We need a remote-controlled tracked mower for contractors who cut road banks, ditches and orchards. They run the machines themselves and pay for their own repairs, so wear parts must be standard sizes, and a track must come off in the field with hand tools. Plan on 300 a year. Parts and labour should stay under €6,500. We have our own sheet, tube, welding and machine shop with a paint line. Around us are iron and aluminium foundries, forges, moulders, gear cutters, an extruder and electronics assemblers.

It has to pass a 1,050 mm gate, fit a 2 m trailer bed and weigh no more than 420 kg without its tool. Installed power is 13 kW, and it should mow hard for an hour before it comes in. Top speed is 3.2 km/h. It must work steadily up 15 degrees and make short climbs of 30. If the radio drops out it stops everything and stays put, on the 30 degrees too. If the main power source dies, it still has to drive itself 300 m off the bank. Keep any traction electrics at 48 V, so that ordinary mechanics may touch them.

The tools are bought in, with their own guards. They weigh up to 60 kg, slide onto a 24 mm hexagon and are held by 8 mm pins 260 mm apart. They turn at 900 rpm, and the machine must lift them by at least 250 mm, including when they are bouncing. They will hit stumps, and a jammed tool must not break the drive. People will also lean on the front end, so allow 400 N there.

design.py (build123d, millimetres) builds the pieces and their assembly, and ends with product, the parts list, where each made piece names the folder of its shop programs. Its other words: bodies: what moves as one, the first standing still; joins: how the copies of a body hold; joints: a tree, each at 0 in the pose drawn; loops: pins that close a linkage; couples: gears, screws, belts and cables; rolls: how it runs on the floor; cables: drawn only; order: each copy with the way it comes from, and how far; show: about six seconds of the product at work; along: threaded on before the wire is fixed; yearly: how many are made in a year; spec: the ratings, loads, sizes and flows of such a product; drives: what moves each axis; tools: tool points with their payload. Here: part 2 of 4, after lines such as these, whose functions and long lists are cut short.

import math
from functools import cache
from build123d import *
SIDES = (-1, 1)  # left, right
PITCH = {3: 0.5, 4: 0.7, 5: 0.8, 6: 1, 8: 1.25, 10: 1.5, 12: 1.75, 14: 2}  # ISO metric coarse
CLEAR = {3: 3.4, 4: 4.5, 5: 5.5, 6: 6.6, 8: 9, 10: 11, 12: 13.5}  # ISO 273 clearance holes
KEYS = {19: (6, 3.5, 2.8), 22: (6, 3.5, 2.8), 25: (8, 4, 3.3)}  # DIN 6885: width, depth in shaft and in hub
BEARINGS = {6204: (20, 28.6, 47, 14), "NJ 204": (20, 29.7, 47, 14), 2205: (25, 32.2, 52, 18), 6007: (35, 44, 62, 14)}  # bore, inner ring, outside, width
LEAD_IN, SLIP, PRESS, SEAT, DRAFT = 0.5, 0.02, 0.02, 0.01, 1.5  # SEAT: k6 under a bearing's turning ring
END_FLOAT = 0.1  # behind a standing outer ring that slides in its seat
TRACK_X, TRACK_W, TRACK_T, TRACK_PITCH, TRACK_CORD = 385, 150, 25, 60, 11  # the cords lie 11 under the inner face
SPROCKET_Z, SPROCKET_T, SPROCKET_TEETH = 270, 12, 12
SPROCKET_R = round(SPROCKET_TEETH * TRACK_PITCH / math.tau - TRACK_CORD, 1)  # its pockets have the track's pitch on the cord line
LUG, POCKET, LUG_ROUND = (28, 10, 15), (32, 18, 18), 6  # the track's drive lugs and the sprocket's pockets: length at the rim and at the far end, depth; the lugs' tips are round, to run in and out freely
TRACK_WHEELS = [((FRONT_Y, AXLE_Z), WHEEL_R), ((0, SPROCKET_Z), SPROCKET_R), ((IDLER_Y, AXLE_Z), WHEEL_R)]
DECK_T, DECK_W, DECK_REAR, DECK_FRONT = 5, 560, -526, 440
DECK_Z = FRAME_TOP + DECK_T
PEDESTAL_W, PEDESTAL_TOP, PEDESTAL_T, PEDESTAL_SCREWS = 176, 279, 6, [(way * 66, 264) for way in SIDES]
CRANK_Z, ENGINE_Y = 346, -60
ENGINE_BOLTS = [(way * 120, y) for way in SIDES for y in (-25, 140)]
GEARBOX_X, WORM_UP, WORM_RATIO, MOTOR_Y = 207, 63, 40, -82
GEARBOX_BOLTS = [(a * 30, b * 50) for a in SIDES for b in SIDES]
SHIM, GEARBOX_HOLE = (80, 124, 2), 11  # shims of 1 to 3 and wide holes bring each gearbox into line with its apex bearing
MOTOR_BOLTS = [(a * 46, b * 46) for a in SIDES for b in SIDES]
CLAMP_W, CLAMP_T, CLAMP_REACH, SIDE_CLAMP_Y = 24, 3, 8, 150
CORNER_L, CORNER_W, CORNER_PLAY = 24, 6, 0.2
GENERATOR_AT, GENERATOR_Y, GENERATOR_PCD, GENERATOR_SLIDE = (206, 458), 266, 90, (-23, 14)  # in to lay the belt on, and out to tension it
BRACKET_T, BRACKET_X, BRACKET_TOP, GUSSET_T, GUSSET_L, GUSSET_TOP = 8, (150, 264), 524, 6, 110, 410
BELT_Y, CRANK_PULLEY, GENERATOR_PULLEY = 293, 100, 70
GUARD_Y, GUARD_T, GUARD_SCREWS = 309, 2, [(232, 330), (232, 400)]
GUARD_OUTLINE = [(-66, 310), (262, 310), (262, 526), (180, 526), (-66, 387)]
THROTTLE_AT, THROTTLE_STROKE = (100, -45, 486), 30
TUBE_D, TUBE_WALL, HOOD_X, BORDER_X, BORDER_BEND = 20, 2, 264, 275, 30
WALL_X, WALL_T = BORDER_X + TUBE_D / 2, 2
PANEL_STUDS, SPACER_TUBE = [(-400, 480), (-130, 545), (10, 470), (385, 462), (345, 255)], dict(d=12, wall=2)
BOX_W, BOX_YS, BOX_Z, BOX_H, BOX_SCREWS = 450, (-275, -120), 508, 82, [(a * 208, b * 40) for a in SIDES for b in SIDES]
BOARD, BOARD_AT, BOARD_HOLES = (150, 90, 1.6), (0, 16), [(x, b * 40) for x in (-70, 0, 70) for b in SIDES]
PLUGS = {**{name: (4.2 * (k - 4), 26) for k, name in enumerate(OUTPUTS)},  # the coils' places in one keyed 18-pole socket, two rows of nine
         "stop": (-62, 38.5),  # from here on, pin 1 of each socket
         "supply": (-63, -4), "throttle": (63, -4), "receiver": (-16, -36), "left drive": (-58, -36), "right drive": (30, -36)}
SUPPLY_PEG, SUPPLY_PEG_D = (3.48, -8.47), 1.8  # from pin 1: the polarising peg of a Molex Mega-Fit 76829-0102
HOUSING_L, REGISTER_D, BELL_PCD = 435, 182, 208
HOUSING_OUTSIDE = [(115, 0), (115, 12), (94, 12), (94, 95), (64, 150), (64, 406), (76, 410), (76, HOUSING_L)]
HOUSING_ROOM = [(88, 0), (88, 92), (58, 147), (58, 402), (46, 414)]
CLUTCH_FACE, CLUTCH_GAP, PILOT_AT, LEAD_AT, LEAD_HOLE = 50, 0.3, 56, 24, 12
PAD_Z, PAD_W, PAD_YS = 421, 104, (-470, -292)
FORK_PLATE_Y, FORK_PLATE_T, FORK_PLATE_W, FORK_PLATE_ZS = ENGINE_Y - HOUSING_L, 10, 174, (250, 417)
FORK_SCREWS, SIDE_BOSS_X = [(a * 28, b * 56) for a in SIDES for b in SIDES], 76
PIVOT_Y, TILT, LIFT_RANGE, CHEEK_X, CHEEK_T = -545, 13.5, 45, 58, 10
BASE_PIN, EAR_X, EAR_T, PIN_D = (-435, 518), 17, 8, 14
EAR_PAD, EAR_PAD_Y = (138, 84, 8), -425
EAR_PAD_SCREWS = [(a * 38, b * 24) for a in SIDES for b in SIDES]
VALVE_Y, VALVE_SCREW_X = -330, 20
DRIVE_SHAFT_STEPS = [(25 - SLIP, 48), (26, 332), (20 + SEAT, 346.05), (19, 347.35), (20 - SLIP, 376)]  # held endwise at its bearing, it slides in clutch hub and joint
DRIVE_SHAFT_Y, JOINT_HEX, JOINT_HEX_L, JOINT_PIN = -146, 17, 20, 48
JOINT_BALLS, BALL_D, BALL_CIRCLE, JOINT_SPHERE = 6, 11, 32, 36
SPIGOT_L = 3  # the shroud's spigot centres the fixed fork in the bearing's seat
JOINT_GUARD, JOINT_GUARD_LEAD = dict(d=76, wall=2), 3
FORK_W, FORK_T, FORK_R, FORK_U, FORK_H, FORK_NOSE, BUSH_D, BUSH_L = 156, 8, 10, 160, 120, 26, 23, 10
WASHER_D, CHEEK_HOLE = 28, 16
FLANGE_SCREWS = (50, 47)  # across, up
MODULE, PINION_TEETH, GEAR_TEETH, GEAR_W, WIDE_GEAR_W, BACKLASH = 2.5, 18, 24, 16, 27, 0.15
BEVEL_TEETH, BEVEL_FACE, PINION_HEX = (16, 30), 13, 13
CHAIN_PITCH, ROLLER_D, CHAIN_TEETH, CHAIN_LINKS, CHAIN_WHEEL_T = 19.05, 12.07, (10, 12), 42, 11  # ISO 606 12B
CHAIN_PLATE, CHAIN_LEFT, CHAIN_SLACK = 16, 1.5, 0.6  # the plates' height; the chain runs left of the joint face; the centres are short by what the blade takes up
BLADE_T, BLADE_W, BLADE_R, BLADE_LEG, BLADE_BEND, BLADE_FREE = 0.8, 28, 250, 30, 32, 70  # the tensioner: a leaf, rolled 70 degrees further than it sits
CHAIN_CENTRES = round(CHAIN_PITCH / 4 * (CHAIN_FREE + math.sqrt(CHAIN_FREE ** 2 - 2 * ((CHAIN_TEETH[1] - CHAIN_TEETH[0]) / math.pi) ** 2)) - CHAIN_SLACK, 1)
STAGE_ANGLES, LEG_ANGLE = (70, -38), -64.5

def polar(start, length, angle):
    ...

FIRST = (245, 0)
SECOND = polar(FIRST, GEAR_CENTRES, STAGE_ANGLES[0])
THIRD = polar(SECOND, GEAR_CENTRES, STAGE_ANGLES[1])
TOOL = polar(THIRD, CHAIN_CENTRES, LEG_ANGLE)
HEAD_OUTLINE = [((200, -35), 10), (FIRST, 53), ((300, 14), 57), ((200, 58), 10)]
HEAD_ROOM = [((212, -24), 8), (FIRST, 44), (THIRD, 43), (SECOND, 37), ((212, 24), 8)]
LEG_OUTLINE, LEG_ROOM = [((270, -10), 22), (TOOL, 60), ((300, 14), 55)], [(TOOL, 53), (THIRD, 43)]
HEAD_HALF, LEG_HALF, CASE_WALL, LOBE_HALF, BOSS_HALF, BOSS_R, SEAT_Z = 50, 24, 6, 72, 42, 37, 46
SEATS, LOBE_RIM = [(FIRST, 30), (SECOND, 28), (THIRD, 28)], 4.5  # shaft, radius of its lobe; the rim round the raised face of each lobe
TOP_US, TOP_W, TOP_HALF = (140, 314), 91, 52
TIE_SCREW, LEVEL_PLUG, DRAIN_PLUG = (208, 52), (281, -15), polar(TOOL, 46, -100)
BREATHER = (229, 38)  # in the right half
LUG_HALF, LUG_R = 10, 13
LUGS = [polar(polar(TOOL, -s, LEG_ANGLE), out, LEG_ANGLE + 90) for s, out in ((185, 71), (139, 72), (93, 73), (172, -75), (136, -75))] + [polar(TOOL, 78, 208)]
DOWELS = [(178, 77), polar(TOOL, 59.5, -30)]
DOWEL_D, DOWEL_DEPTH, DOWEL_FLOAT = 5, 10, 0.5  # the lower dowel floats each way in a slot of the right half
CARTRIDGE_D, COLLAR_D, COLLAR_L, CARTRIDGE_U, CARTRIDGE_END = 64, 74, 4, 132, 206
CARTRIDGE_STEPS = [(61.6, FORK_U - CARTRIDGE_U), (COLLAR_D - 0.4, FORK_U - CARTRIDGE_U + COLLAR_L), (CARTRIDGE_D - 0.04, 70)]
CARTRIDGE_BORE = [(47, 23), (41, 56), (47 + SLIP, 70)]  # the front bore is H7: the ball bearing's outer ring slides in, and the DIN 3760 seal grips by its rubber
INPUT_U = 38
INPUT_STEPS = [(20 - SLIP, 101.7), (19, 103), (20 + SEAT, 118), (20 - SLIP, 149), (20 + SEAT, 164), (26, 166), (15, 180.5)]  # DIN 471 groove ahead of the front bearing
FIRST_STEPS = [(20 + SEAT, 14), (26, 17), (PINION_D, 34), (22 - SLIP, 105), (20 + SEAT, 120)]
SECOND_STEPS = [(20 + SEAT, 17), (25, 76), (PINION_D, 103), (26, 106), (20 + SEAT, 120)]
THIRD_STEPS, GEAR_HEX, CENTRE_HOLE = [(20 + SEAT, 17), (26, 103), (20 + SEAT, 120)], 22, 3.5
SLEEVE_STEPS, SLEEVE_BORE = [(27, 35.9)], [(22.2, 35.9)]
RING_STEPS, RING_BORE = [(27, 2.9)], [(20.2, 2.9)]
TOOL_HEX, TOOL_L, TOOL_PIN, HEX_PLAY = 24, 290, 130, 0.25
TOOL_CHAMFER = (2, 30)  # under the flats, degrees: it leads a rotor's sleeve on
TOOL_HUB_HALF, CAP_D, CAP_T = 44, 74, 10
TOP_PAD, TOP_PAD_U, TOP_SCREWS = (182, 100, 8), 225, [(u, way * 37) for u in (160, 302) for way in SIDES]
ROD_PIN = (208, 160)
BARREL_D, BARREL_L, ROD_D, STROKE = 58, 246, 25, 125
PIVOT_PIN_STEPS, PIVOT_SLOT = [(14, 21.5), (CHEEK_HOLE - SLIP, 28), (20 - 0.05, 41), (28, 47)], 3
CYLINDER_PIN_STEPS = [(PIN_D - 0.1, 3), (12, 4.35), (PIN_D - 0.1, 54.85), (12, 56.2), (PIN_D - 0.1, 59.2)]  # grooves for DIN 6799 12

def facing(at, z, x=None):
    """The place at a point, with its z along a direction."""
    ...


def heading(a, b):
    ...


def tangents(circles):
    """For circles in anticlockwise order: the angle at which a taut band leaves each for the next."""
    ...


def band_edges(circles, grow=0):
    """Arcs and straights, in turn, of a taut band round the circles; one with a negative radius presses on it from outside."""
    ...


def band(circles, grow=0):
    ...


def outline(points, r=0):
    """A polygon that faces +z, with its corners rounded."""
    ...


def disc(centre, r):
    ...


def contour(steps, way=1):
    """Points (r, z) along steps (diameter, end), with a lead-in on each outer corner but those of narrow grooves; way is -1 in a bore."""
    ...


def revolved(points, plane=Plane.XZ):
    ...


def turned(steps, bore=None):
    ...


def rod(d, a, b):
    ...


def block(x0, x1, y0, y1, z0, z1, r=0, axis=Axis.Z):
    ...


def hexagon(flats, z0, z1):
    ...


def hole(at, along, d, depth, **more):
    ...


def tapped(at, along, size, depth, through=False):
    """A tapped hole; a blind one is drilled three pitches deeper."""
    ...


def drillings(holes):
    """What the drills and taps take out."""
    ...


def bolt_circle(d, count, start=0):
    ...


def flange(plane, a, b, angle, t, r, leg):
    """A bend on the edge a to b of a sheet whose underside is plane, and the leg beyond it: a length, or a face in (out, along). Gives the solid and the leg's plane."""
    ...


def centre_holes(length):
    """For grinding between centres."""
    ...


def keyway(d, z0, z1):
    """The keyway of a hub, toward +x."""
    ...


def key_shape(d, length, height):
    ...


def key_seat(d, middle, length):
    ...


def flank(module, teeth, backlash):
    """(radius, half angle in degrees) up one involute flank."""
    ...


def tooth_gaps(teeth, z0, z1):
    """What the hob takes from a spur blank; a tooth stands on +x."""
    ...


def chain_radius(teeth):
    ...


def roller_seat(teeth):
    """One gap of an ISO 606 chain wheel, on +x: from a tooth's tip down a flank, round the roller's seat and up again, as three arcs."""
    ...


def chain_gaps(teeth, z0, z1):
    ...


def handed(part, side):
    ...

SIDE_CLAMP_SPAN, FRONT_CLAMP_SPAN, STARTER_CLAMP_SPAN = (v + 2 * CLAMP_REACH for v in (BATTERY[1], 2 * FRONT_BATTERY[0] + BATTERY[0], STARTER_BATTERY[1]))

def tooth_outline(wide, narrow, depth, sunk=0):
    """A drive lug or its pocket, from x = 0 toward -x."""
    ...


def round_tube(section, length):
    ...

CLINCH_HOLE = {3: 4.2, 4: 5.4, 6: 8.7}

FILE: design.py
def make_box_bracket():
    root, inner = WALL_X - 2 * WALL_T, BOX_SCREWS[-1][0] - 14
    with BuildPart() as part:
        with BuildSketch():
            add(outline([(inner, -55), (root, -55), (root, 55), (inner, 55)]))
            with Locations(*BOX_SCREWS[2:]):
                Circle(CLEAR[6] / 2, mode=Mode.SUBTRACT)
        extrude(amount=WALL_T)
        add(flange(Plane.XY, (root, -55), (root, 55), 90, WALL_T, WALL_T, 26)[0])
    return part.part


def battery_clamp(span):
    with BuildPart() as part:
        with BuildSketch():
            RectangleRounded(span + 2 * CLAMP_REACH, CLAMP_W, 4)
            with GridLocations(span, 1, 2, 1):
                Circle(CLEAR[6] / 2, mode=Mode.SUBTRACT)
        extrude(amount=CLAMP_T)
    return part.part


def make_battery_corner():
    near, far = -CORNER_PLAY, -CORNER_PLAY - CORNER_W
    with BuildPart() as part:
        with BuildSketch():
            add(outline([(far, far), (CORNER_L, far), (CORNER_L, near), (near, near), (near, CORNER_L), (far, CORNER_L)], 2))
        extrude(amount=DECK_T)
    return part.part


def make_side_clamp():
    return battery_clamp(SIDE_CLAMP_SPAN)


def make_front_clamp():
    return battery_clamp(FRONT_CLAMP_SPAN)


def make_starter_clamp():
    return battery_clamp(STARTER_CLAMP_SPAN)


def make_generator_bracket():
    """Welded upright on the deck. Its slots lie along the belt."""
    (x0, x1), (inward, outward), along = BRACKET_X, GENERATOR_SLIDE, heading((0, CRANK_Z), GENERATOR_AT)
    with BuildPart() as part:
        with BuildSketch() as plate:
            add(outline([(x0, DECK_Z), (x1, DECK_Z), (x1, BRACKET_TOP), (GENERATOR_AT[0], BRACKET_TOP), (x0, BRACKET_TOP - 30)]))
            fillet([v for v in plate.vertices() if v.Y > DECK_Z + 1], 12)
            with Locations(polar(GENERATOR_AT, (inward + outward) / 2, along)):
                SlotCenterToCenter(outward - inward, 24, rotation=along, mode=Mode.SUBTRACT)
                with GridLocations(1, GENERATOR_PCD, 1, 2):
                    SlotCenterToCenter(outward - inward, CLEAR[8], rotation=along, mode=Mode.SUBTRACT)
        extrude(amount=BRACKET_T)
        add(drillings(BRACKET_HOLES), mode=Mode.SUBTRACT)
    return part.part


def make_generator_gusset():
    """Stands behind the bracket, over the frame's rail."""
    with BuildPart() as part:
        with BuildSketch():
            add(outline([(0, 0), (0, GUSSET_TOP - DECK_Z), (-15, GUSSET_TOP - DECK_Z), (-GUSSET_L, 15), (-GUSSET_L, 0)]))
        extrude(amount=GUSSET_T)
    return part.part


BRACKET_HOLES = [tapped((*at, 0), (0, 0, 1), 6, BRACKET_T, True) for at in GUARD_SCREWS]
GUARD_GAP = GUARD_Y - GUARD_T - GENERATOR_Y - BRACKET_T


def make_belt_guard():
    """A plate before both pulleys, with its upper edges folded back over the belt."""
    corners = GUARD_OUTLINE
    with BuildPart() as part:
        with BuildSketch():
            add(outline(corners))
            with Locations(*GUARD_SCREWS):
                Circle(CLEAR[6] / 2, mode=Mode.SUBTRACT)
        extrude(amount=GUARD_T)
        for a, b in zip([(corners[1][0], GUARD_SCREWS[1][1] + 20), *corners[2:]], corners[2:] + corners[:1]):
            way = heading(a, b)
            add(flange(Plane.XY, polar(a, 2, way), polar(b, -2, way), 90, GUARD_T, GUARD_T, GUARD_GAP - 4)[0])
    return part.part


def make_guard_spacer():
    return round_tube(SPACER_TUBE, GUARD_GAP)


# ---------------------------------------------------------------- clutch housing and fixed fork

BELL_SCREWS = bolt_circle(BELL_PCD, 4, 45)
PAD_UP, SIDE_BOSS_L = PAD_Z - CRANK_Z, 50
BACK = Plane((0, 0, 0), x_dir=(1, 0, 0), z_dir=(0, 0, -1))  # sketches of (radius, distance back)
DRIVE_FLOAT = 0.6  # the shroud's spigot stands further out of a thin fork plate, and must not clamp the bearing
DRIVE_SEAT = SPIGOT_L + BEARINGS[6204][3] + DRIVE_FLOAT
HOUSING_BORE = [(REGISTER_D / 2, 0), (REGISTER_D / 2, 6), (88, 6), *HOUSING_ROOM[1:], (20.5, HOUSING_ROOM[-1][1]), (20.5, HOUSING_L - DRIVE_SEAT),
                ((47 + SLIP) / 2, HOUSING_L - DRIVE_SEAT), ((47 + SLIP) / 2, HOUSING_L - LEAD_IN), (24, HOUSING_L)]
HOUSING_HOLES = ([hole((x, 0, z), (0, -1, 0), CLEAR[10], 12, through=True) for x, z in BELL_SCREWS]
                 + [tapped((x, -HOUSING_L, z), (0, 1, 0), 10, 15) for x, z in FORK_SCREWS]
                 + [hole((way * SIDE_BOSS_X, -HOUSING_L, 0), (0, 1, 0), CLEAR[8], SIDE_BOSS_L + 1, through=True) for way in SIDES]
                 + [tapped((x, EAR_PAD_Y + y - ENGINE_Y, PAD_UP), (0, 0, -1), 10, 15) for x, y in EAR_PAD_SCREWS]
                 + [tapped((way * VALVE_SCREW_X, VALVE_Y - ENGINE_Y, PAD_UP), (0, 0, -1), 6, 10) for way in SIDES]
                 + [hole((0, -LEAD_AT, 94), (0, 0, -1), LEAD_HOLE, 8, through=True)])  # the clutch's lead


def housing_pad(stock=0):
    with BuildPart() as part:
        with BuildSketch(Plane.XY.offset(PAD_UP + stock)):
            with Locations((0, sum(PAD_YS) / 2 - ENGINE_Y + 6)):
                RectangleRounded(PAD_W, PAD_YS[1] - PAD_YS[0] + 12, 8)
        extrude(amount=-48 - stock, taper=-2)
    return part.part


def housing_bosses(stock=0):
    return [revolved([(0, HOUSING_L - SIDE_BOSS_L - stock), (9, HOUSING_L - SIDE_BOSS_L - stock * 0.8), (12, HOUSING_L - 24), (12, HOUSING_L + stock / 2), (0, HOUSING_L + stock * 0.7)], BACK)
            .translate((way * SIDE_BOSS_X, 0, 0)) for way in SIDES]


def make_clutch_housing():
    with BuildPart() as part:
        add(revolved([(0, 0), *HOUSING_OUTSIDE, (0, HOUSING_L)], BACK))
        add([housing_pad(), *housing_bosses()])
        add(revolved([(0, 0), *HOUSING_BORE, (0, HOUSING_L)], BACK), mode=Mode.SUBTRACT)
        add([block(-PAD_W, PAD_W, -HOUSING_L, PAD_YS[1] - ENGINE_Y, PAD_UP, PAD_UP + 5), *drillings(HOUSING_HOLES)], mode=Mode.SUBTRACT)
    return part.part


DRIVE_KEY = (22, 32)


def make_drive_shaft():
    length = DRIVE_SHAFT_STEPS[-1][1]
    with BuildPart() as part:
        add(turned(DRIVE_SHAFT_STEPS))
        add([key_seat(25, *DRIVE_KEY), hexagon_flats(JOINT_HEX, length - JOINT_HEX_L, length)], mode=Mode.SUBTRACT)
    return part.part


SHROUD_ROOT = SPIGOT_L + FORK_PLATE_T
SHROUD_MIDDLE = SPIGOT_L + FORK_PLATE_Y - PIVOT_Y  # the lift's axis
SHROUD_OUTSIDE = [*contour([(47 - SLIP, SHROUD_ROOT), (51, SHROUD_MIDDLE - 24)])[:-2], (25.5, SHROUD_MIDDLE - 24), (33.5, SHROUD_MIDDLE - 8), (33.5, SHROUD_MIDDLE + 8), (31, SHROUD_MIDDLE + 16)]
SHROUD_BORE = [(21, 0), (20.5, LEAD_IN), (20.5, SHROUD_MIDDLE - 24), (28.5, SHROUD_MIDDLE - 13), (28.5, SHROUD_MIDDLE + 15.5), (29, SHROUD_MIDDLE + 16)]


def make_joint_shroud():
    """Its spigot keeps the drive bearing in; its barrel fills the mouth of the joint guard at every height of the lift."""
    return revolved(SHROUD_OUTSIDE + SHROUD_BORE[::-1])


def make_fork_plate():
    with BuildPart() as part:
        with BuildSketch():
            with Locations((0, sum(FORK_PLATE_ZS) / 2 - CRANK_Z)):
                RectangleRounded(FORK_PLATE_W, FORK_PLATE_ZS[1] - FORK_PLATE_ZS[0], 8)
            Circle(47.2 / 2, mode=Mode.SUBTRACT)  # for the shroud
            for spots, d in ((FORK_SCREWS, CLEAR[10]), ([(x, z - CRANK_Z) for x, z in PEDESTAL_SCREWS], 10), ([(way * SIDE_BOSS_X, 0) for way in SIDES], 8)):
                with Locations(*spots):
                    Circle(d / 2, mode=Mode.SUBTRACT)
        extrude(amount=FORK_PLATE_T)
    return part.part


def make_cheek():
    root = FORK_PLATE_Y - FORK_PLATE_T - PIVOT_Y
    with BuildPart() as part:
        with BuildSketch():
            add(band([((0, 0), 32), ((root, -52), 6), ((root + 20, 0), 20), ((root, 52), 6)]))
            split(bisect_by=Plane.YZ.offset(root), keep=Keep.BOTTOM)
            Circle(CHEEK_HOLE / 2, mode=Mode.SUBTRACT)  # both are reamed in line after welding, in a jig on the shroud's spigot
        extrude(amount=CHEEK_T)
    return part.part


def pad(size, screws, thread):
    with BuildPart() as part:
        with BuildSketch():
            RectangleRounded(size[0], size[1], 3)
        extrude(amount=size[2])
        add(drillings(sunk_holes(size, screws, thread)), mode=Mode.SUBTRACT)
    return part.part


def sunk_holes(size, screws, thread):
    return [hole((x, y, size[2]), (0, 0, -1), CLEAR[thread], size[2], countersink=2.24 * thread, through=True) for x, y in screws]  # ISO 10642


TOP_PAD_SCREWS = [(u - TOP_PAD_U, x) for u, x in TOP_SCREWS]


def make_ear_pad():
    return pad(EAR_PAD, EAR_PAD_SCREWS, 10)


def make_top_pad():
    return pad(TOP_PAD, TOP_PAD_SCREWS, 8)


def make_fixed_ear():
    base = PAD_Z + EAR_PAD[2] - BASE_PIN[1]
    with BuildPart() as part:
        with BuildSketch() as ear:
            Circle(18)
            Polygon((-31, base), (48, base), polar((0, 0), 18, 20), (-18, 0), (-18, base + 35), (-31, base + 26), align=None)
            fillet([v for v in ear.vertices() if base + 20 < v.Y < base + 40], 6)
            Circle(PIN_D / 2, mode=Mode.SUBTRACT)
        extrude(amount=EAR_T)
    return part.part


def make_lift_ear():
    base = TOP_W + TOP_PAD[2] - ROD_PIN[1]
    with BuildPart() as part:
        with BuildSketch():
            Circle(15)
            Polygon((-20, base), (63, base), polar((0, 0), 15, 53), polar((0, 0), 15, 175), align=None)
            Circle(PIN_D / 2, mode=Mode.SUBTRACT)
        extrude(amount=EAR_T)
    return part.part


def make_pivot_pin():
    with BuildPart() as part:
        add(turned(PIVOT_PIN_STEPS))
        add(block(-15, 15, -PIVOT_SLOT / 2, PIVOT_SLOT / 2, PIVOT_PIN_STEPS[-1][1] - PIVOT_SLOT, 50), mode=Mode.SUBTRACT)  # a slot to hold it by
    return part.part


def make_cylinder_pin():
    return turned(CYLINDER_PIN_STEPS)


# ---------------------------------------------------------------- swinging fork and tool case

FORK_ROOT = FORK_U - FORK_T - FORK_R
FORK_HOLES = [hole((FORK_U, way * FLANGE_SCREWS[1], FORK_W / 2 - FLANGE_SCREWS[0]), (-1, 0, 0), CLEAR[10], FORK_T, through=True) for way in SIDES]


def make_fork_arm():
    """Half of the swinging fork, from its outer face inward; two are welded at the middle of the web."""
    web, half = FORK_W / 2 - FORK_T - FORK_R, FORK_H / 2
    with BuildPart() as part:
        with BuildSketch():
            add(band([((0, 0), FORK_NOSE), ((FORK_ROOT - 16, -half + 10), 10), ((FORK_ROOT - 16, half - 10), 10)]))
            with Locations((FORK_ROOT, 0)):
                Rectangle(16, FORK_H, align=(Align.MAX, Align.CENTER))
            Circle(BUSH_D / 2, mode=Mode.SUBTRACT)
        extrude(amount=FORK_T)
        leg = outline([(0, 0), (web, 0), (web, FORK_H), (0, FORK_H)]).cut(Face(Wire.make_circle(31, Plane((web, half, 0)))))
        add(flange(Plane.XY, (FORK_ROOT, -half), (FORK_ROOT, half), 90, FORK_T, FORK_R, leg)[0])
        add(drillings(FORK_HOLES), mode=Mode.SUBTRACT)
    return part.part


JOINT_GUARD_L = JOINT_GUARD_LEAD + FORK_U - FORK_T


def make_joint_guard():
    """Welded to the fork's web, round the joint and the input shaft."""
    return round_tube(JOINT_GUARD, JOINT_GUARD_L)


def drafted(face, height, r=0, start=0):
    """A cast boss or hollow that rises from the joint face."""
    with BuildPart() as part:
        extrude(face.translate((0, 0, start)), amount=height - start, dir=(0, 0, 1), taper=DRAFT)
        if r:
            fillet(part.faces().sort_by(Axis.Z)[-1].edges(), r)
    return part.part


# The blade stands with both ends on the leg's rear wall, between two nibs, and bows into the chain's slack run
REAR_WALL = tangents(LEG_ROOM)[0]
WALL_MIDDLE = polar(polar(THIRD, CHAIN_CENTRES / 2, LEG_ANGLE), sum(r for _, r in LEG_ROOM) / 2, REAR_WALL)
BLADE_CHORD, BLADE_SINK = polar(polar((0, 0), BLADE_LEG, -BLADE_BEND / 2), BLADE_R, 90 - BLADE_BEND / 2)  # half its length, and how far the bend's centre lies behind its ends
BLADE_CENTRE = polar(WALL_MIDDLE, BLADE_SINK - BLADE_W / 2 * math.tan(math.radians(DRAFT)), REAR_WALL)
NIB_R = 4
NIBS = [polar(WALL_MIDDLE, way * (BLADE_CHORD + NIB_R + 1), REAR_WALL + 90) for way in SIDES]


def make_chain_blade():
    with BuildPart() as part:
        with BuildSketch():
            Rectangle(BLADE_LEG, BLADE_W, align=(Align.MAX, Align.CENTER))
        extrude(amount=BLADE_T)
        add(flange(Plane.XY, (0, -BLADE_W / 2), (0, BLADE_W / 2), -BLADE_BEND, BLADE_T, BLADE_R, BLADE_LEG)[0])
    return part.part


@cache
def case_room():
    leg = drafted(band(LEG_ROOM), LEG_HALF - CASE_WALL, 4).cut(*(Solid.make_cone(NIB_R, NIB_R + 1, LEG_HALF, Plane(nib)) for nib in NIBS))
    return [drafted(band(HEAD_ROOM), HEAD_HALF - CASE_WALL, 3), leg]


def case_outside():
    """One half of the tool case before it is cored, from the joint face up, with stock on its top and front."""
    along = lambda s, out: polar(polar(TOOL, -s, LEG_ANGLE), out, LEG_ANGLE + 90)
    rectangle = lambda u0, u1, w0, w1, r: outline([(u0, w0), (u1, w0), (u1, w1), (u0, w1)], r)
    with BuildPart() as part:
        add(drafted(band(HEAD_OUTLINE), HEAD_HALF, 4))
        add(drafted(rectangle(*TOP_US, FORK_H / 2 + 3, TOP_W + 3.5, 3), TOP_HALF))
        add(drafted(rectangle(FORK_U + 4, 196, -40, 70, 3), 39, 2.5))  # the neck round the input bearings
        add(drafted(rectangle(FORK_U - 4, FORK_U + 14, -FORK_H / 2 - 1, 72, 3), 74))
        add(rod(120, (FORK_U - 10, 0, 120), (FORK_U + 20, 0, 120)), mode=Mode.SUBTRACT)  # the flange's waist
        add(drafted(band(LEG_OUTLINE), LEG_HALF, 7))
        add(drafted(outline([along(20, -21), along(20, 21), along(262, 19), along(262, -23)], 3), LEG_HALF + 3, start=LEG_HALF - 4))
        add(drafted(band([(TOOL, 66), (along(196, -1), 62)]), 8, 2.5))
        add(drafted(disc(TOOL, BOSS_R), BOSS_HALF, 2, LEG_HALF - 4))
        for centre in LUGS:
            add(drafted(band([(centre, LUG_R), (polar(centre, 16, heading(centre, TOOL) if centre == LUGS[-1] else LEG_ANGLE + (90 if centre in LUGS[3:] else -90)), LUG_R + 3)]), LUG_HALF))
        for k, (centre, r) in enumerate(SEATS):
            add(drafted(disc(centre, r + 0.5), LOBE_HALF - 1 + k * 0.25, 1.5, HEAD_HALF - 5))
            add(drafted(disc(centre, r - LOBE_RIM), LOBE_HALF + 0.5, start=LOBE_HALF - 2))
        add(drafted(band([(FIRST, 14), (THIRD, 14), (SECOND, 14)]), LOBE_HALF - 1.5, start=HEAD_HALF - 5))
        add(drafted(disc(TIE_SCREW, 15), LOBE_HALF - 1, 1.5))
        add(drafted(disc(TIE_SCREW, 10), LOBE_HALF, start=LOBE_HALF - 2))
        add(drafted(band([(LEVEL_PLUG, 14), (polar(LEVEL_PLUG, 24, 95), 14)]), LOBE_HALF + 1.5, start=HEAD_HALF - 5))
    return part.part


def case_bores():
    """(centre, diameter, from, to) of what is bored from the joint face. The outer rings slide in, so that the case closes and opens without force."""
    (*_, outside, width), floor = BEARINGS["NJ 204"], 33 + END_FLOAT
    bores = [(TOOL, BEARINGS[6007][2] + SLIP, 0, floor), (TOOL, 52, floor, BOSS_HALF)]
    for centre, _ in SEATS:
        floor = SEAT_Z + width + END_FLOAT
        bores += [(centre, outside + SLIP, HEAD_HALF - CASE_WALL - 4, floor), (centre, outside - 8, floor, floor + 3)]
    return bores


def dowel_slot():
    """It points at the upper dowel: that one places the right half, and the lower one only keeps it from turning."""
    return band([(polar(DOWELS[1], way * DOWEL_FLOAT, heading(*DOWELS)), (DOWEL_D + SLIP) / 2) for way in SIDES])


def case_holes(left):
    up = (0, 0, 1)
    holes = [tapped((*LEVEL_PLUG, LOBE_HALF + 1.5), (0, 0, -1), 12, 30, True), tapped((*DRAIN_PLUG, LEG_HALF), (0, 0, -1), 8, 9, True)]
    upper, lower = (hole(centre, up, DOWEL_D - 0.2, DOWEL_DEPTH) for centre in DOWELS)
    holes += [{**upper, "ream": DOWEL_D}, {**lower, "ream": DOWEL_D} if left else lower]
    holes += [tapped((u, TOP_W, x), (0, -1, 0), 8, 12) for u, x in TOP_SCREWS if x > 0]
    holes += [tapped((FORK_U, way * FLANGE_SCREWS[1], FLANGE_SCREWS[0]), (1, 0, 0), 10, 14, True) for way in SIDES]
    if left:
        return holes + [tapped(centre, up, 8, LUG_HALF, True) for centre in LUGS] + [tapped(TIE_SCREW, up, 8, 22)]
    holes.append(tapped((*BREATHER, HEAD_HALF), (0, 0, -1), 8, CASE_WALL + 1, True))
    return holes + [hole(centre, up, CLEAR[8], LUG_HALF, through=True) for centre in LUGS] + [hole(TIE_SCREW, up, CLEAR[8], LOBE_HALF, through=True)]


def case_half(left):
    with BuildPart() as part:
        add(case_outside())
        add(case_room(), mode=Mode.SUBTRACT)
        add([block(100, 330, TOP_W, 120, -1, 80), block(100, FORK_U, -70, FORK_H / 2 + 2, -1, 80)], mode=Mode.SUBTRACT)
        add([rod(CARTRIDGE_D, (FORK_U, 0, 0), (CARTRIDGE_END, 0, 0)), rod(COLLAR_D, (FORK_U, 0, 0), (FORK_U + COLLAR_L, 0, 0))], mode=Mode.SUBTRACT)
        for centre, d, low, high in case_bores():
            add(rod(d, (*centre, low), (*centre, high)), mode=Mode.SUBTRACT)
        add(drillings(case_holes(left)), mode=Mode.SUBTRACT)
        if not left:
            extrude(dowel_slot(), amount=DOWEL_DEPTH, dir=(0, 0, 1), mode=Mode.SUBTRACT)
    return part.part


def make_case_left():
    return case_half(True)


def make_case_right():
    return handed(case_half(False), -1)


def make_cartridge():
    return turned(CARTRIDGE_STEPS, CARTRIDGE_BORE)


BEVEL_KEY = (53, 32)
INPUT_HOLES = [hole((10, 0, JOINT_PIN - INPUT_U), (-1, 0, 0), 6, 20, through=True), tapped((0, 0, INPUT_STEPS[-1][1]), (0, 0, -1), 6, 12)]


def hexagon_flats(flats, z0, z1):
    """What the mill takes from a round shaft."""
    return rod(40, (0, 0, z0), (0, 0, z1)).cut(hexagon(flats, z0, z1))


def make_input_shaft():
    with BuildPart() as part:
        add(turned(INPUT_STEPS))
        add(drillings(INPUT_HOLES), mode=Mode.SUBTRACT)
        add(hexagon_flats(PINION_HEX, INPUT_STEPS[-2][1], INPUT_STEPS[-1][1]), mode=Mode.SUBTRACT)
    return part.part

def make_first_shaft():
    with BuildPart() as part:
        add(turned(FIRST_STEPS))
        add([*tooth_gaps(PINION_TEETH, FIRST_STEPS[1][1], FIRST_STEPS[2][1]), key_seat(22, *BEVEL_KEY), *centre_holes(FIRST_STEPS[-1][1])], mode=Mode.SUBTRACT)
    return part.part


def make_second_shaft():
    start = SECOND_STEPS[0][1]
    with BuildPart() as part:
        add(turned(SECOND_STEPS))
        add([*tooth_gaps(PINION_TEETH, SECOND_STEPS[1][1], SECOND_STEPS[2][1]), *centre_holes(SECOND_STEPS[-1][1])], mode=Mode.SUBTRACT)
        add(hexagon_flats(GEAR_HEX, start, start + GEAR_W), mode=Mode.SUBTRACT)
    return part.part


def make_third_shaft():
    """Turned from hexagon bar."""
    with BuildPart() as part:
        add(turned(THIRD_STEPS))
        add(hexagon(GEAR_HEX, 0, THIRD_STEPS[-1][1]), mode=Mode.INTERSECT)
        add(centre_holes(THIRD_STEPS[-1][1]), mode=Mode.SUBTRACT)
    return part.part


def gear_blank(width):
    return [(MODULE * (GEAR_TEETH + 2), width)], [(GEAR_HEX + HEX_PLAY, width)]


def spur_gear(width):
    with BuildPart() as part:
        add(turned(*gear_blank(width)))
        add([*tooth_gaps(GEAR_TEETH, 0, width), hexagon(GEAR_HEX + HEX_PLAY, 0, width)], mode=Mode.SUBTRACT)
    return part.part


def make_gear():
    return spur_gear(GEAR_W)


def make_wide_gear():
    return spur_gear(WIDE_GEAR_W)


def chain_tip(teeth):
    return 2 * round(math.hypot(*roller_seat(teeth)[2][2]) - 0.6)


GEAR_Z = SEAT_Z - 3
CHAIN_PINION_L = 2 * GEAR_Z - WIDE_GEAR_W - 0.1
CHAIN_FACES = [CHAIN_LEFT + way * CHAIN_WHEEL_T / 2 for way in SIDES]
CHAIN_PINION_STEPS = [(32, GEAR_Z + CHAIN_FACES[0]), (chain_tip(CHAIN_TEETH[0]), GEAR_Z + CHAIN_FACES[1]), (32, CHAIN_PINION_L)]
CHAIN_PINION_BORE = [(GEAR_HEX + HEX_PLAY, CHAIN_PINION_L)]
TOOL_HUB_STEPS = [(35 + SEAT, TOOL_HUB_HALF - 19), (43, TOOL_HUB_HALF + CHAIN_FACES[0]), (chain_tip(CHAIN_TEETH[1]), TOOL_HUB_HALF + CHAIN_FACES[1]), (43, TOOL_HUB_HALF + 19), (35 + SEAT, 2 * TOOL_HUB_HALF)]
TOOL_HUB_BORE = [(TOOL_HEX + HEX_PLAY, 2 * TOOL_HUB_HALF)]


def chain_wheel(steps, bore, teeth):
    k = max(range(len(steps)), key=lambda i: steps[i][0])
    with BuildPart() as part:
        add(turned(steps, bore))
        add([*chain_gaps(teeth, steps[k - 1][1], steps[k][1]), hexagon(bore[0][0], 0, bore[0][1])], mode=Mode.SUBTRACT)
    return part.part


def make_chain_pinion():
    return chain_wheel(CHAIN_PINION_STEPS, CHAIN_PINION_BORE, CHAIN_TEETH[0])


def make_tool_hub():
    return chain_wheel(TOOL_HUB_STEPS, TOOL_HUB_BORE, CHAIN_TEETH[1])


def make_sleeve():
    return turned(SLEEVE_STEPS, SLEEVE_BORE)


def make_thrust_ring():
    return turned(RING_STEPS, RING_BORE)


TOOL_HOLES = [hole((0, TOOL_HEX / 2, way * TOOL_PIN), (0, -1, 0), 8.2, TOOL_HEX, through=True) for way in SIDES]  # for a rotor's 8 mm pins
TOOL_TIP = (TOOL_HEX / 2 - TOOL_CHAMFER[0], -TOOL_L / 2)
TOOL_ENDS = [TOOL_TIP, polar(TOOL_TIP, 9, 90 - TOOL_CHAMFER[1])]
TOOL_ENDS += [(r, -z) for r, z in TOOL_ENDS[::-1]]


def make_tool_shaft():
    with BuildPart() as part:
        with BuildSketch():
            RegularPolygon(TOOL_HEX / 2, 6, major_radius=False)
        extrude(amount=TOOL_L / 2, both=True)
        add(revolved([(0, -TOOL_L / 2), *TOOL_ENDS, (0, TOOL_L / 2)]), mode=Mode.INTERSECT)
        add(drillings(TOOL_HOLES), mode=Mode.SUBTRACT)
    return part.part


CAP_STEPS, CAP_BORE = [(CAP_D, CAP_T)], [(TOOL_HEX + HEX_PLAY, CAP_T)]
CAP_HOLES = [tapped((0, -CAP_D / 2, CAP_T / 2), (0, 1, 0), 6, (CAP_D - TOOL_HEX) / 2 + 2, True)]


def make_shaft_cap():
    """Turns with the tool shaft, holds it endwise by a set screw, and keeps grass off the seal."""
    with BuildPart() as part:
        add(turned(CAP_STEPS, CAP_BORE))
        add([hexagon(TOOL_HEX + HEX_PLAY, 0, CAP_T), *drillings(CAP_HOLES)], mode=Mode.SUBTRACT)
    return part.part


def make_control_board():
    with BuildPart() as part:
        with BuildSketch():
            Rectangle(*BOARD[:2])
            with Locations(*BOARD_HOLES):
                Circle(3.2 / 2, mode=Mode.SUBTRACT)
            with Locations(Vector(PLUGS["supply"]) + Vector(SUPPLY_PEG)):
                Circle(SUPPLY_PEG_D / 2, mode=Mode.SUBTRACT)
        extrude(amount=BOARD[2])
    return part.part


# ---------------------------------------------------------------- standard parts

def joined(solids, less=()):
    with BuildPart() as part:
        add(list(solids))
        if less:
            add(list(less), mode=Mode.SUBTRACT)
    return part.part


def shank(d, length):
    return [(0, -length), (d / 2 - min(0.6, 0.12 * d), -length), (d / 2, min(0.6, 0.12 * d) - length)]


def hex_head(flats, height):
    corner, bevel = flats / math.sqrt(3), flats * 0.062
    return hexagon(flats, 0, height) & revolved([(0, 0), (flats / 2, 0), (corner + 0.01, bevel), (corner + 0.01, height - bevel), (flats / 2, height), (0, height)])


FLATS = {4: 7, 6: 10, 8: 13, 10: 16, 12: 18, 14: 21}


@cache
def cap_screw(d, length):  # ISO 4762
    head, key = {3: (5.5, 2.5), 4: (7, 3), 6: (10, 5), 8: (13, 6), 10: (16, 8)}[d]
    return joined([revolved(shank(d, length) + [(d / 2, 0), (head / 2, 0), (head / 2, 0.9 * d), (head / 2 - 0.09 * d, d), (0, d)])], [hexagon(key, 0.45 * d, d)])


@cache
def button_screw(d, length):  # ISO 7380
    r, h, key = 0.875 * d, 0.55 * d, {5: 3, 6: 4, 10: 6}[d]
    crown = [(r, 0), (r, 0.15 * h), (0.905 * r, 0.4 * h), (0.7 * r, 0.75 * h), (0.4 * r, h), (0, h)]
    return joined([revolved(shank(d, length) + [(d / 2, 0)] + crown)], [hexagon(key, 0.3 * h, h)])


@cache
def sunk_screw(d, length):  # ISO 10642
    return joined([revolved(shank(d, length) + [(d / 2, -0.62 * d), (1.12 * d, 0), (0, 0)])], [hexagon({5: 3, 8: 5, 10: 6}[d], -0.44 * d, 0)])


@cache
def hex_bolt(d, length):  # ISO 4017
    return joined([revolved(shank(d, length) + [(d / 2, 0), (0, 0)]), hex_head(FLATS[d], {8: 5.3, 10: 6.4, 12: 7.5}[d])])


@cache
def set_screw(d, length):  # ISO 4026
    return joined([threaded_rod(d, length)], [hexagon(d / 2, -0.39 * length, 0)])


@cache
def threaded_rod(d, length):
    return revolved(shank(d, length) + [(d / 2, 0), (0, 0)])


@cache
def nut(d, height):
    return joined([hex_head(FLATS[d], height)], [rod(d, (0, 0, 0), (0, 0, height))])


@cache
def lock_nut(d):  # ISO 7040
    body, height = {6: (5.2, 7), 10: (8.4, 11.4), 14: (12.8, 17)}[d]
    return joined([nut(d, body), revolved([(d / 2, body), (0.47 * FLATS[d], body), (0.4 * FLATS[d], height), (d / 2, height)])])


@cache
def ring(bore, outside, height):
    return revolved([(bore / 2, 0), (outside / 2, 0), (outside / 2, height), (bore / 2, height)])


@cache
def dowel(d, length):  # ISO 2338
    return revolved([(0, 0), (0.4 * d, 0), (d / 2, 0.1 * d), (d / 2, length - 0.1 * d), (0.4 * d, length), (0, length)])


@cache
def weld_stud(length):  # ISO 13918 PT M6
    return revolved(shank(6, length) + [(3, -0.8), (3.7, -0.8), (3.7, 0), (0, 0)])


@cache
def clinch_nut(d):
    outside, height = {4: (7.9, 2), 6: (11, 4)}[d]
    return revolved([(d / 2, -0.9), (CLINCH_HOLE[d] / 2, -0.9), (CLINCH_HOLE[d] / 2, 0), (outside / 2, 0), (outside / 2, height), (d / 2, height)])


def ball_race(number, play=0):
    """The room that the balls sweep."""
    _, inner, _, width = BEARINGS[number]
    return Solid.make_torus(inner / 2 + 3, 4 + play, Plane.XY.offset(width / 2))


@cache
def inner_ring(number):
    bore, outside, _, width = BEARINGS[number]
    ring = revolved([(bore / 2 + 0.3, 0), (outside / 2, 0), (outside / 2, width), (bore / 2 + 0.3, width), (bore / 2, width - 0.3), (bore / 2, 0.3)])
    return joined([ring], [ball_race(number, 0.02)])


@cache
def outer_ring(number):
    _, inner, outside, width = BEARINGS[number]
    r = outside / 2
    return joined([revolved([(inner / 2 + 0.3, 0), (r - 0.3, 0), (r, 0.3), (r, width - 0.3), (r - 0.3, width), (inner / 2 + 0.3, width)]), ball_race(number)])


ROLLER_PATH, RIB_W = 26.5, 2.5  # of an NJ 204


@cache
def roller_inner():
    """The inner ring of an NJ 204, with its rib at z = 0."""
    bore, rib, _, width = BEARINGS["NJ 204"]
    r, path = bore / 2, ROLLER_PATH / 2
    return revolved([(r + 0.3, 0), (rib / 2, 0), (rib / 2, RIB_W), (path, RIB_W), (path, width - 1), (path - 0.3, width), (r + 0.3, width), (r, width - 0.3), (r, 0.3)])


@cache
def roller_outer():
    """Its outer ring, with the room that the rollers sweep."""
    *_, outside, width = BEARINGS["NJ 204"]
    r, path, rib = outside / 2, ROLLER_PATH / 2 + 0.02, outside / 2 - 4.1
    return revolved([(rib, 0), (r - 0.3, 0), (r, 0.3), (r, width - 0.3), (r - 0.3, width), (rib, width), (rib, width - RIB_W), (path, width - RIB_W), (path, RIB_W + 0.02), (rib, RIB_W + 0.02)])


@cache
def lip_seal(shaft, outside):  # DIN 3760, 7 wide
    a, b = shaft / 2, outside / 2
    return revolved([(a + 1, 0), (b, 0), (b, 7), (b - 1.5, 7), (b - 1.5, 2), (a + 2.5, 2), (a + 2.5, 6), (a, 5.5), (a, 4.5), (a + 1, 3)])


@cache
def key(d, length):  # DIN 6885 A
    return key_shape(d, length, {22: 6, 25: 7}[d])


@cache
def tube_plug(d=TUBE_D, wall=TUBE_WALL):
    r = d / 2 - wall + PRESS
    return revolved([(r - 2, -10), (r - 0.8, -10), (r, -8.5), (r, 0), (d / 2 - 0.3, 0), (d / 2 - 0.3, 1.5), (r, 3), (0, 3), (0, 0), (r - 2, 0)])


def spring_pin():  # ISO 8752 6 x 32
    return joined([dowel(6, 32)], [rod(3.6, (0, 0, 0), (0, 0, 32)), block(0, 3, -0.2, 0.2, 0, 32)])


def breather():
    return joined([revolved(shank(8, CASE_WALL) + [(4, 0), (6, 0), (6, 7), (5, 8), (0, 8)])], [hexagon(6, 3, 8)])


def e_clip():  # DIN 6799 12
    return joined([ring(12, 23, 1.3)], [block(0, 12, -5.2, 5.2, 0, 1.3)])


def circlip():  # DIN 471 20
    return joined([ring(19, 24.5, 1.2)], [block(0, 14, -1, 1, 0, 1.2)])


def grommet():  # for a 5 mm cable through a 6 mm wall
    r = LEAD_HOLE / 2
    return revolved([(2.5, -8.5), (r - 0.5, -8.5), (r + 1, -6.4), (r, -6.4), (r, 0), (r + 3, 0), (r + 3, 2), (2.5, 3)])


# ---------------------------------------------------------------- bought units

def swept_band(circles, section):
    """An endless band round the circles; its section is given as (outward, across)."""
    solids = []
    for k, edge in enumerate(band_edges(circles)):
        start, way = edge @ 0, edge % 0
        face = Face(Wire.make_polygon([start + way.cross(Vector(0, 0, 1)) * out + Vector(0, 0, z) for out, z in section]))
        centre, r = circles[k // 2]
        solids.append(Solid.extrude(face, way * edge.length) if k % 2 else Solid.revolve(face, math.degrees(edge.length / r), Axis((*centre, 0), (0, 0, 1))))
    return joined(solids)


def along_band(circles):
    """The band's length, and the point at a distance from the start of its first arc."""
    edges = band_edges(circles)
    total = sum(edge.length for edge in edges)

    def point(distance):
        distance %= total
        for edge in edges:
            if distance <= edge.length + 1e-9:
                return edge @ (distance / edge.length)
            distance -= edge.length
    return total, point


def rubber_track():
    edge = TRACK_W / 2
    half = [(0, 9), (-20, 11), (-20, 17), (0, 20), (0, edge), (5, edge), (TRACK_T, edge - 19), (TRACK_T, 21), (TRACK_T - 12, 6)]
    wheels = TRACK_WHEELS[1:] + TRACK_WHEELS[:1]
    total, point = along_band([(centre, r + TRACK_CORD) for centre, r in wheels])
    first = math.radians(2 * 360 / SPROCKET_TEETH - tangents(wheels)[-1]) * (SPROCKET_R + TRACK_CORD)
    side = tooth_outline(*LUG, 1.5)
    lug = Solid.extrude(side.fillet_2d(LUG_ROUND, side.vertices().group_by(Axis.X)[0]).translate((-TRACK_CORD, 0, -12)), (0, 0, 24))
    places = [first + k * TRACK_PITCH for k in range(round(total / TRACK_PITCH))]
    lugs = [lug.rotate(Axis.Z, heading(tuple(point(at - 1)), tuple(point(at + 1))) - 90).translate(point(at)) for at in places]
    return joined([swept_band(wheels, half + [(out, -z) for out, z in half[::-1]]), *lugs])


BELT_WHEELS = [((0, CRANK_Z), CRANK_PULLEY / 2), (GENERATOR_AT, GENERATOR_PULLEY / 2)]
BELT_SECTION = [(2, -4.85), (2, 4.85), (-6, 2.2), (-6, -2.2)]  # SPZ


def pulley(pitch_d, bore):
    r, hub = pitch_d / 2, bore / 2 + KEYS[bore][2] + 7.7
    body = revolved([(bore / 2, -18), (hub, -18), (hub, -9), (r + 2, -9), (r + 2, -4.85), (r - 9, -1.2), (r - 9, 1.2), (r + 2, 4.85), (r + 2, 9), (bore / 2, 9)])
    return joined([body], [keyway(bore, -18, 9), rod(6, (0, 0, -13.5), (hub, 0, -13.5))])


CHAIN_WHEELS = [(THIRD, chain_radius(CHAIN_TEETH[0])), (TOOL, chain_radius(CHAIN_TEETH[1])), (BLADE_CENTRE, -math.hypot(BLADE_R + BLADE_T + CHAIN_PLATE / 2, CHAIN_PITCH / 2))]
SECOND_TURN = STAGE_ANGLES[0] + 180 + 180 / GEAR_TEETH
THIRD_TURN = STAGE_ANGLES[1] + 180 + 180 / GEAR_TEETH - (SECOND_TURN - STAGE_ANGLES[1]) * PINION_TEETH / GEAR_TEETH


@cache
def rollers():
    """The chain's pins, one pitch apart, from a seat of the chain pinion."""
    _, point = along_band(CHAIN_WHEELS)
    at = math.radians((THIRD_TURN - tangents(CHAIN_WHEELS)[-1]) % (360 / CHAIN_TEETH[0])) * CHAIN_WHEELS[0][1]
    pins = [point(at)]
    while len(pins) < CHAIN_LINKS:
        at += CHAIN_PITCH
        for _ in range(3):
            at += CHAIN_PITCH - (point(at) - pins[-1]).length
        pins.append(point(at))
    return [(p.X, p.Y) for p in pins]


TOOL_TURN = heading(TOOL, min(rollers(), key=lambda p: p[1]))


def roller_chain():
    pins, solids, inside, thick = rollers(), [], 5.85, 2.4
    for k, (a, b) in enumerate(zip(pins, pins[1:] + pins[:1])):
        inner, plate = inside + thick * (k % 2), band([(a, CHAIN_PLATE / 2), (b, CHAIN_PLATE / 2)])
        solids += [Solid.extrude(plate.translate((0, 0, way * inner)), (0, 0, way * thick)) for way in SIDES]
        solids += [rod(ROLLER_D, (*a, -inside), (*a, inside)), rod(5.9, (*a, -12.6), (*a, 12.6))]
    return joined(solids)


def bevel_gear(teeth, bore, front, back, phase, driver):
    """A straight bevel gear with its cone's apex at the origin; driver: the keyway or hexagon in its bore."""
    cone = MODULE * math.hypot(*BEVEL_TEETH) / 2
    angle, toe = math.asin(MODULE * teeth / 2 / cone), 1 - BEVEL_FACE / cone
    pitch, out = Vector(math.sin(angle), 0, math.cos(angle)) * cone, Vector(math.cos(angle), 0, -math.sin(angle))
    side = flank(MODULE, teeth / math.cos(angle), 0.3)[::-2]
    side.append((cone * math.tan(angle) - 1.25 * MODULE - 0.8, side[-1][1]))
    heel = [pitch + out * (x - cone * math.tan(angle)) + Vector(0, y, 0) for x, y in [polar((0, 0), r, a) for r, a in side[::-1]] + [polar((0, 0), r, -a) for r, a in side]]
    tooth = Solid.make_loft([Wire.make_polygon([p * k for p in heel]) for k in (0.995, toe + 0.005)], ruled=True)
    root = pitch - out * 1.25 * MODULE
    nose = min(root.X * toe - 1.5, 18)
    hub = [(bore / 2, front), (nose, front), (nose, root.Z * toe)]
    body = revolved(hub + [(root.X * toe, root.Z * toe), (root.X, root.Z), (root.X, back), (bore / 2, back)])
    return joined([body, *(tooth.rotate(Axis.Z, phase + 360 * k / teeth) for k in range(teeth))], [driver])


def joint_bell():
    """The outer half of the constant-velocity joint, from its centre toward the drive shaft."""
    body = revolved([(0, -8), (20, -8), (27, -6), (27, 12), (16, 27), (16, 41), (0, 41)])
    track = Solid.revolve(Face(Wire.make_circle(BALL_D / 2 + 1.3, Plane((BALL_CIRCLE / 2, 0, 0), z_dir=(0, 0, 1)))), 108, Axis.Y).rotate(Axis.Y, -54)
    return joined([body], [Solid.make_sphere(JOINT_SPHERE / 2 + 0.05), hexagon(JOINT_HEX + 0.1, 21, 41), *(track.rotate(Axis.Z, 360 * k / JOINT_BALLS) for k in range(JOINT_BALLS))])


def joint_core():
    """The inner half with its balls, and a hub that is pinned on the input shaft."""
    hub = revolved([(0, 10), (9.5, 10), (9.5, INPUT_U - 6), (16, INPUT_U), (16, 64), (10, 64), (10, INPUT_U), (0, INPUT_U)])
    ball = Solid.make_sphere(BALL_D / 2, Plane((0, BALL_CIRCLE / 2, 0), z_dir=(0, 1, 0)))
    balls = [ball.rotate(Axis.Z, 360 * k / JOINT_BALLS) for k in range(JOINT_BALLS)]
    return joined([Solid.make_sphere(JOINT_SPHERE / 2), hub, *balls], [rod(6, (-20, 0, JOINT_PIN), (20, 0, JOINT_PIN))])


PORTS = (88, 212)  # G1/4
CAVITY = (72, 72 + 16 + STROKE)


def cylinder_barrel():
    body = revolved([(0, 8), (14, 8), (15, 18), (BARREL_D / 2, 52), (BARREL_D / 2, BARREL_L - 2), (BARREL_D / 2 - 2, BARREL_L), (0, BARREL_L)])
    return joined([body, rod(28, (0.5 - EAR_X, 0, 0), (EAR_X - 0.5, 0, 0)), *(rod(21, (0, 0, z), (-45, 0, z)) for z in PORTS)],
                  [rod(PIN_D, (-20, 0, 0), (20, 0, 0)), rod(50, (0, 0, CAVITY[0]), (0, 0, CAVITY[1])), rod(ROD_D + 0.1, (0, 0, CAVITY[1]), (0, 0, BARREL_L)),
                   *(rod(12, (-33, 0, z), (-45, 0, z)) for z in PORTS)])


def cylinder_rod(length):
    return joined([rod(49.9, (0, 0, CAVITY[0]), (0, 0, CAVITY[0] + 16)), rod(ROD_D, (0, 0, CAVITY[0]), (0, 0, length)), rod(28, (0.5 - EAR_X, 0, length), (EAR_X - 0.5, 0, length))],
                  [rod(PIN_D, (-20, 0, length), (20, 0, length))])


def thread(d, at, along, depth, male=False, pitch=None):
    return {"male": male, "d": d, "pitch": pitch or PITCH[d], "from": list(at), "to": list(Vector(at) + Vector(along) * depth)}


def bored(threads):
    return [rod(t["d"], t["from"], t["to"]) for t in threads]


FIELD_SCREWS, THROTTLE_SCREWS = bolt_circle(160, 4), [(THROTTLE_AT[0] + 21, THROTTLE_AT[1] + y) for y in (12, 32)]
SHELF_UP = THROTTLE_AT[2] - 20 - CRANK_Z
ENGINE_THREADS = ([thread(10, (x, y - ENGINE_Y, DECK_Z - CRANK_Z), (0, 0, 1), 22) for x, y in ENGINE_BOLTS] + [thread(10, (x, 0, z), (0, 1, 0), 22) for x, z in BELL_SCREWS]
                  + [thread(6, (x, -4, z), (0, 1, 0), 14) for x, z in FIELD_SCREWS] + [thread(4, (x, y - ENGINE_Y, SHELF_UP), (0, 0, -1), 10) for x, y in THROTTLE_SCREWS])


def engine():
    governor = Vector(THROTTLE_AT[0], 175, THROTTLE_AT[2] - CRANK_Z)
    return joined([block(-120, 120, 0, 230, -125, 110, 30, Axis.Y), rod(230, (0, 0, 0), (0, 14, 0)), rod(REGISTER_D - 0.2, (0, -4, 0), (0, 0, 0)),
                   block(-140, 140, 15, 220, DECK_Z - CRANK_Z, -110, 10), block(60, 130, 10, 190, 70, SHELF_UP), block(60, 116, 190, 228, 70, SHELF_UP),
                   block(governor.X - 15, governor.X + 15, 175, 225, SHELF_UP, SHELF_UP + 44), rod(112, (0, 130, 100), (0, 130, 265)),
                   *(block(-70, 70, 60, 200, z, z + 4, 20) for z in range(124, 260, 14)), block(-66, 66, 62, 198, 262, 296, 14), block(-48, 48, 85, 195, 296, 318, 16),
                   rod(18, (-10, 171, 318), (-10, 171, 352)), rod(22, (-16, 171, 354), (-2, 171, 354)), block(-80, -60, 167, 175, 280, 336),  # decompressor, lifting eye
                   *(ring(d - 12, d, 5).moved(facing((x, 168.5, z), (0, 1, 0))) for x, z, d in ((-74, 343, 28), (18, 339, 32), (36, 337, 32))), block(4, 50, 167, 175, 316, 329)],
                  [rod(35.1, (0, -4, 0), (0, 230, 0)), rod(10.1, governor, governor + Vector(0, 46, 0)), *bored(ENGINE_THREADS)])


def fan_shroud():
    return joined([revolved([(0, 230), (150, 230), (150, 315), (135, 330), (0, 330)], Plane.XY) & block(-160, 160, 200, 340, DECK_Z + 2 - CRANK_Z, 160), block(-70, 70, 230, 290, 100, 270, 10)],
                  [rod(256, (0, 230, 0), (0, 324, 0)), rod(36, (0, 320, 0), (0, 335, 0)), *(rod(22, (x, 320, z), (x, 335, z)) for d, n in ((130, 12), (200, 18)) for x, z in bolt_circle(d, n))])


CRANK_THREADS = [thread(8, (0, -48, 0), (0, 1, 0), 20)]


def crankshaft():
    body = revolved([(0, -48), (12.5 - SLIP, -48), (12.5 - SLIP, -8), (17.5, -8), (17.5, 236), (122, 236), (122, 290), (17.5, 300), (17.5, 335), (12.5 - SLIP, 335), (12.5 - SLIP, 363), (0, 363)], Plane.XY)
    return joined([body, block(-4, 4, -46, -12, 0, 15.5), block(-4, 4, 335, 361, 0, 15.5)], bored(CRANK_THREADS))


def fuel_tank():
    shell = block(76, 250, 24, 278, 184, 318)
    return joined([shell.fillet(16, shell.edges()), block(70, 80, 100, 160, 200, 250), rod(50, (128, 210, 316), (128, 210, 338)),
                   revolved([(0, 0), (36, 0), (36, 11), (32, 15), (0, 15)]).translate((128, 210, 336))])


def air_cleaner():
    return joined([revolved([(0, 245), (57, 245), (62, 250), (62, 360), (54, 368), (0, 372)], Plane.XY).translate((-160, 0, 237)), rod(40, (-160, 250, 270), (-90, 190, 279)), rod(30, (-100, 180, 279), (-80, 180, 279)),
                   block(-95, -66, 178, 196, 266, 292)], [block(-66, 0, 0, 300, 200, 400), block(-81, -59, 166, 176, 279, 340)])


def muffler():
    return joined([revolved([(0, 80), (52, 80), (60, 88), (60, 192), (52, 200), (0, 200)], Plane.XY).translate((-165, 0, 205)), rod(34, (-165, 110, 240), (-90, 110, 279)), block(-104, -66, 92, 128, 266, 294),
                   rod(30, (-165, 170, 250), (-165, 170, 312))], [rod(26, (-165, 170, 270), (-165, 170, 312)), block(-66, 0, 0, 300, 200, 400)])


def starter():
    return joined([rod(74, (-160, 70, 90), (-160, 222, 90)), block(-160, -120, 190, 228, 50, 78), rod(36, (-207, 130, 112), (-207, 215, 112)), rod(8, (-207, 118, 112), (-207, 130, 112))])


def governor_rod():
    return joined([rod(10, (0, 115, 0), (0, 170, 0))], [rod(6, (0, 115, 0), (0, 127, 0))])


def throttle_actuator():
    return joined([block(-15, 15, 0, 100, -20, 20, 4, Axis.Y), block(0, 28, 4, 40, -20, -16)],
                  [rod(16.2, (0, 50, 0), (0, 60 + THROTTLE_STROKE, 0)), rod(10.1, (0, 60, 0), (0, 100, 0)), *(rod(CLEAR[4], (x - THROTTLE_AT[0], y - THROTTLE_AT[1], -21), (x - THROTTLE_AT[0], y - THROTTLE_AT[1], -15)) for x, y in THROTTLE_SCREWS)])


def throttle_rod():
    return revolved([(0, 50), (8, 50), (8, 60), (5, 60), (5, 115), (3, 115), (3, 125), (0, 125)], Plane.XY)


def clutch_field():
    return joined([revolved([(25, 4), (86, 4), (86, 8), (73, 8), (73, 34), (25, 34), (25, 24.2), (34.2, 24.2), (34.2, 11.8), (25, 11.8)], BACK)], [rod(CLEAR[6], (x, 0, z), (x, -9, z)) for x, z in FIELD_SCREWS])


ROTOR_NOSE = PILOT_AT + BEARINGS[6204][3] + 2


def clutch_rotor():
    """Keyed on the crankshaft and screwed against its shoulder; its nose carries the pilot bearing."""
    body = [(12.5, 8), (24.8, 8), (24.8, 12), (34, 12), (34, 24), (24.8, 24), (24.8, 34.4), (73, 34.4), (73, CLUTCH_FACE), (14, CLUTCH_FACE), (14, PILOT_AT), (10, PILOT_AT),
            (10, ROTOR_NOSE - 2), (12, ROTOR_NOSE - 2), (12, ROTOR_NOSE), (CLEAR[8] / 2, ROTOR_NOSE), (CLEAR[8] / 2, 48.5), (12.5, 48.5)]
    return joined([revolved(body, BACK)], [block(-4, 4, -48.5, -8, 0, 15.8)])


def clutch_armature():
    """As it stands without current: a diaphragm spring, riveted to the hub's flange, holds it the air gap off the rotor."""
    face, back = CLUTCH_FACE + CLUTCH_GAP, PILOT_AT + 2
    return revolved([(42, face), (73, face), (73, back), (36, back), (36, back - 0.8), (60, back - 0.8), (60, back - 1.2), (42, back - 1.2)], BACK)


def clutch_hub():
    """Runs on the pilot bearing, which centres it and keeps the air gap; the drive shaft's keyed end slides in it."""
    front, rear, flange_face = PILOT_AT, ROTOR_NOSE - 2, PILOT_AT + 2
    body = [(20.5, front - 2), (31, front - 2), (31, flange_face), (66, flange_face), (66, flange_face + 6), (31, rear), (31, 80), (21, 88), (21, 130), (12.5, 130), (12.5, 84), (20.5, 76),
            (20.5, rear), (23.5, rear), (23.5, front), (20.5, front)]
    return joined([revolved(body, BACK)], [block(-4, 4, -130, -76, 0, 15.8)])


GENERATOR_THREADS = [thread(8, (0, 0, way * GENERATOR_PCD / 2), (0, -1, 0), 14) for way in SIDES]


def generator():
    return joined([revolved([(0, 0), (60, 0), (60, 22), (56, 22), (56, 98), (60, 98), (60, 116), (45, 126), (0, 126)], BACK)],
                  [rod(19.1, (0, 0, 0), (0, -115, 0)), rod(71, (0, -24, 0), (0, -96, 0)), *bored(GENERATOR_THREADS)])


def generator_rotor():
    return joined([rod(19 - SLIP, (0, 35, 0), (0, -114, 0)), rod(70, (0, -24.2, 0), (0, -95.8, 0)), block(0, 12, 8, 33, -3, 3)])


GEARBOX_FOOT = DECK_Z + SHIM[2] - SPROCKET_Z
GEARBOX_THREADS = ([thread(8, (x, y, GEARBOX_FOOT), (0, 0, 1), 20) for x, y in GEARBOX_BOLTS] + [thread(8, (x, MOTOR_Y, WORM_UP + z), (0, 1, 0), 10) for x, z in MOTOR_BOLTS])


def gearbox_case():
    return joined([block(-40, 40, -66, 66, GEARBOX_FOOT, 100, 8, Axis.X), *(block(-44, 44, -60, 60, z, z + 4) for z in (58, 70, 82)), rod(100, (-47, 0, 0), (47, 0, 0)),
                   rod(70, (0, -72, WORM_UP), (0, -60, WORM_UP)), block(-55, 55, MOTOR_Y, MOTOR_Y + 10, WORM_UP - 55, WORM_UP + 55, 6, Axis.Y)],
                  [rod(40.1, (-50, 0, 0), (50, 0, 0)), rod(106, (-13.2, 0, 0), (13.2, 0, 0)), rod(28.1, (0, MOTOR_Y + 3.8, WORM_UP), (0, 58, WORM_UP)),
                   rod(25.2, (0, MOTOR_Y, WORM_UP), (0, 0, WORM_UP)), *bored(GEARBOX_THREADS)])


def worm_wheel():
    return joined([rod(40, (-50, 0, 0), (50, 0, 0)), rod(2 * (WORM_UP - 14.5), (-13, 0, 0), (13, 0, 0))], [rod(25, (-50, 0, 0), (50, 0, 0)), block(-50, 50, 0, 15.8, -4, 4)])
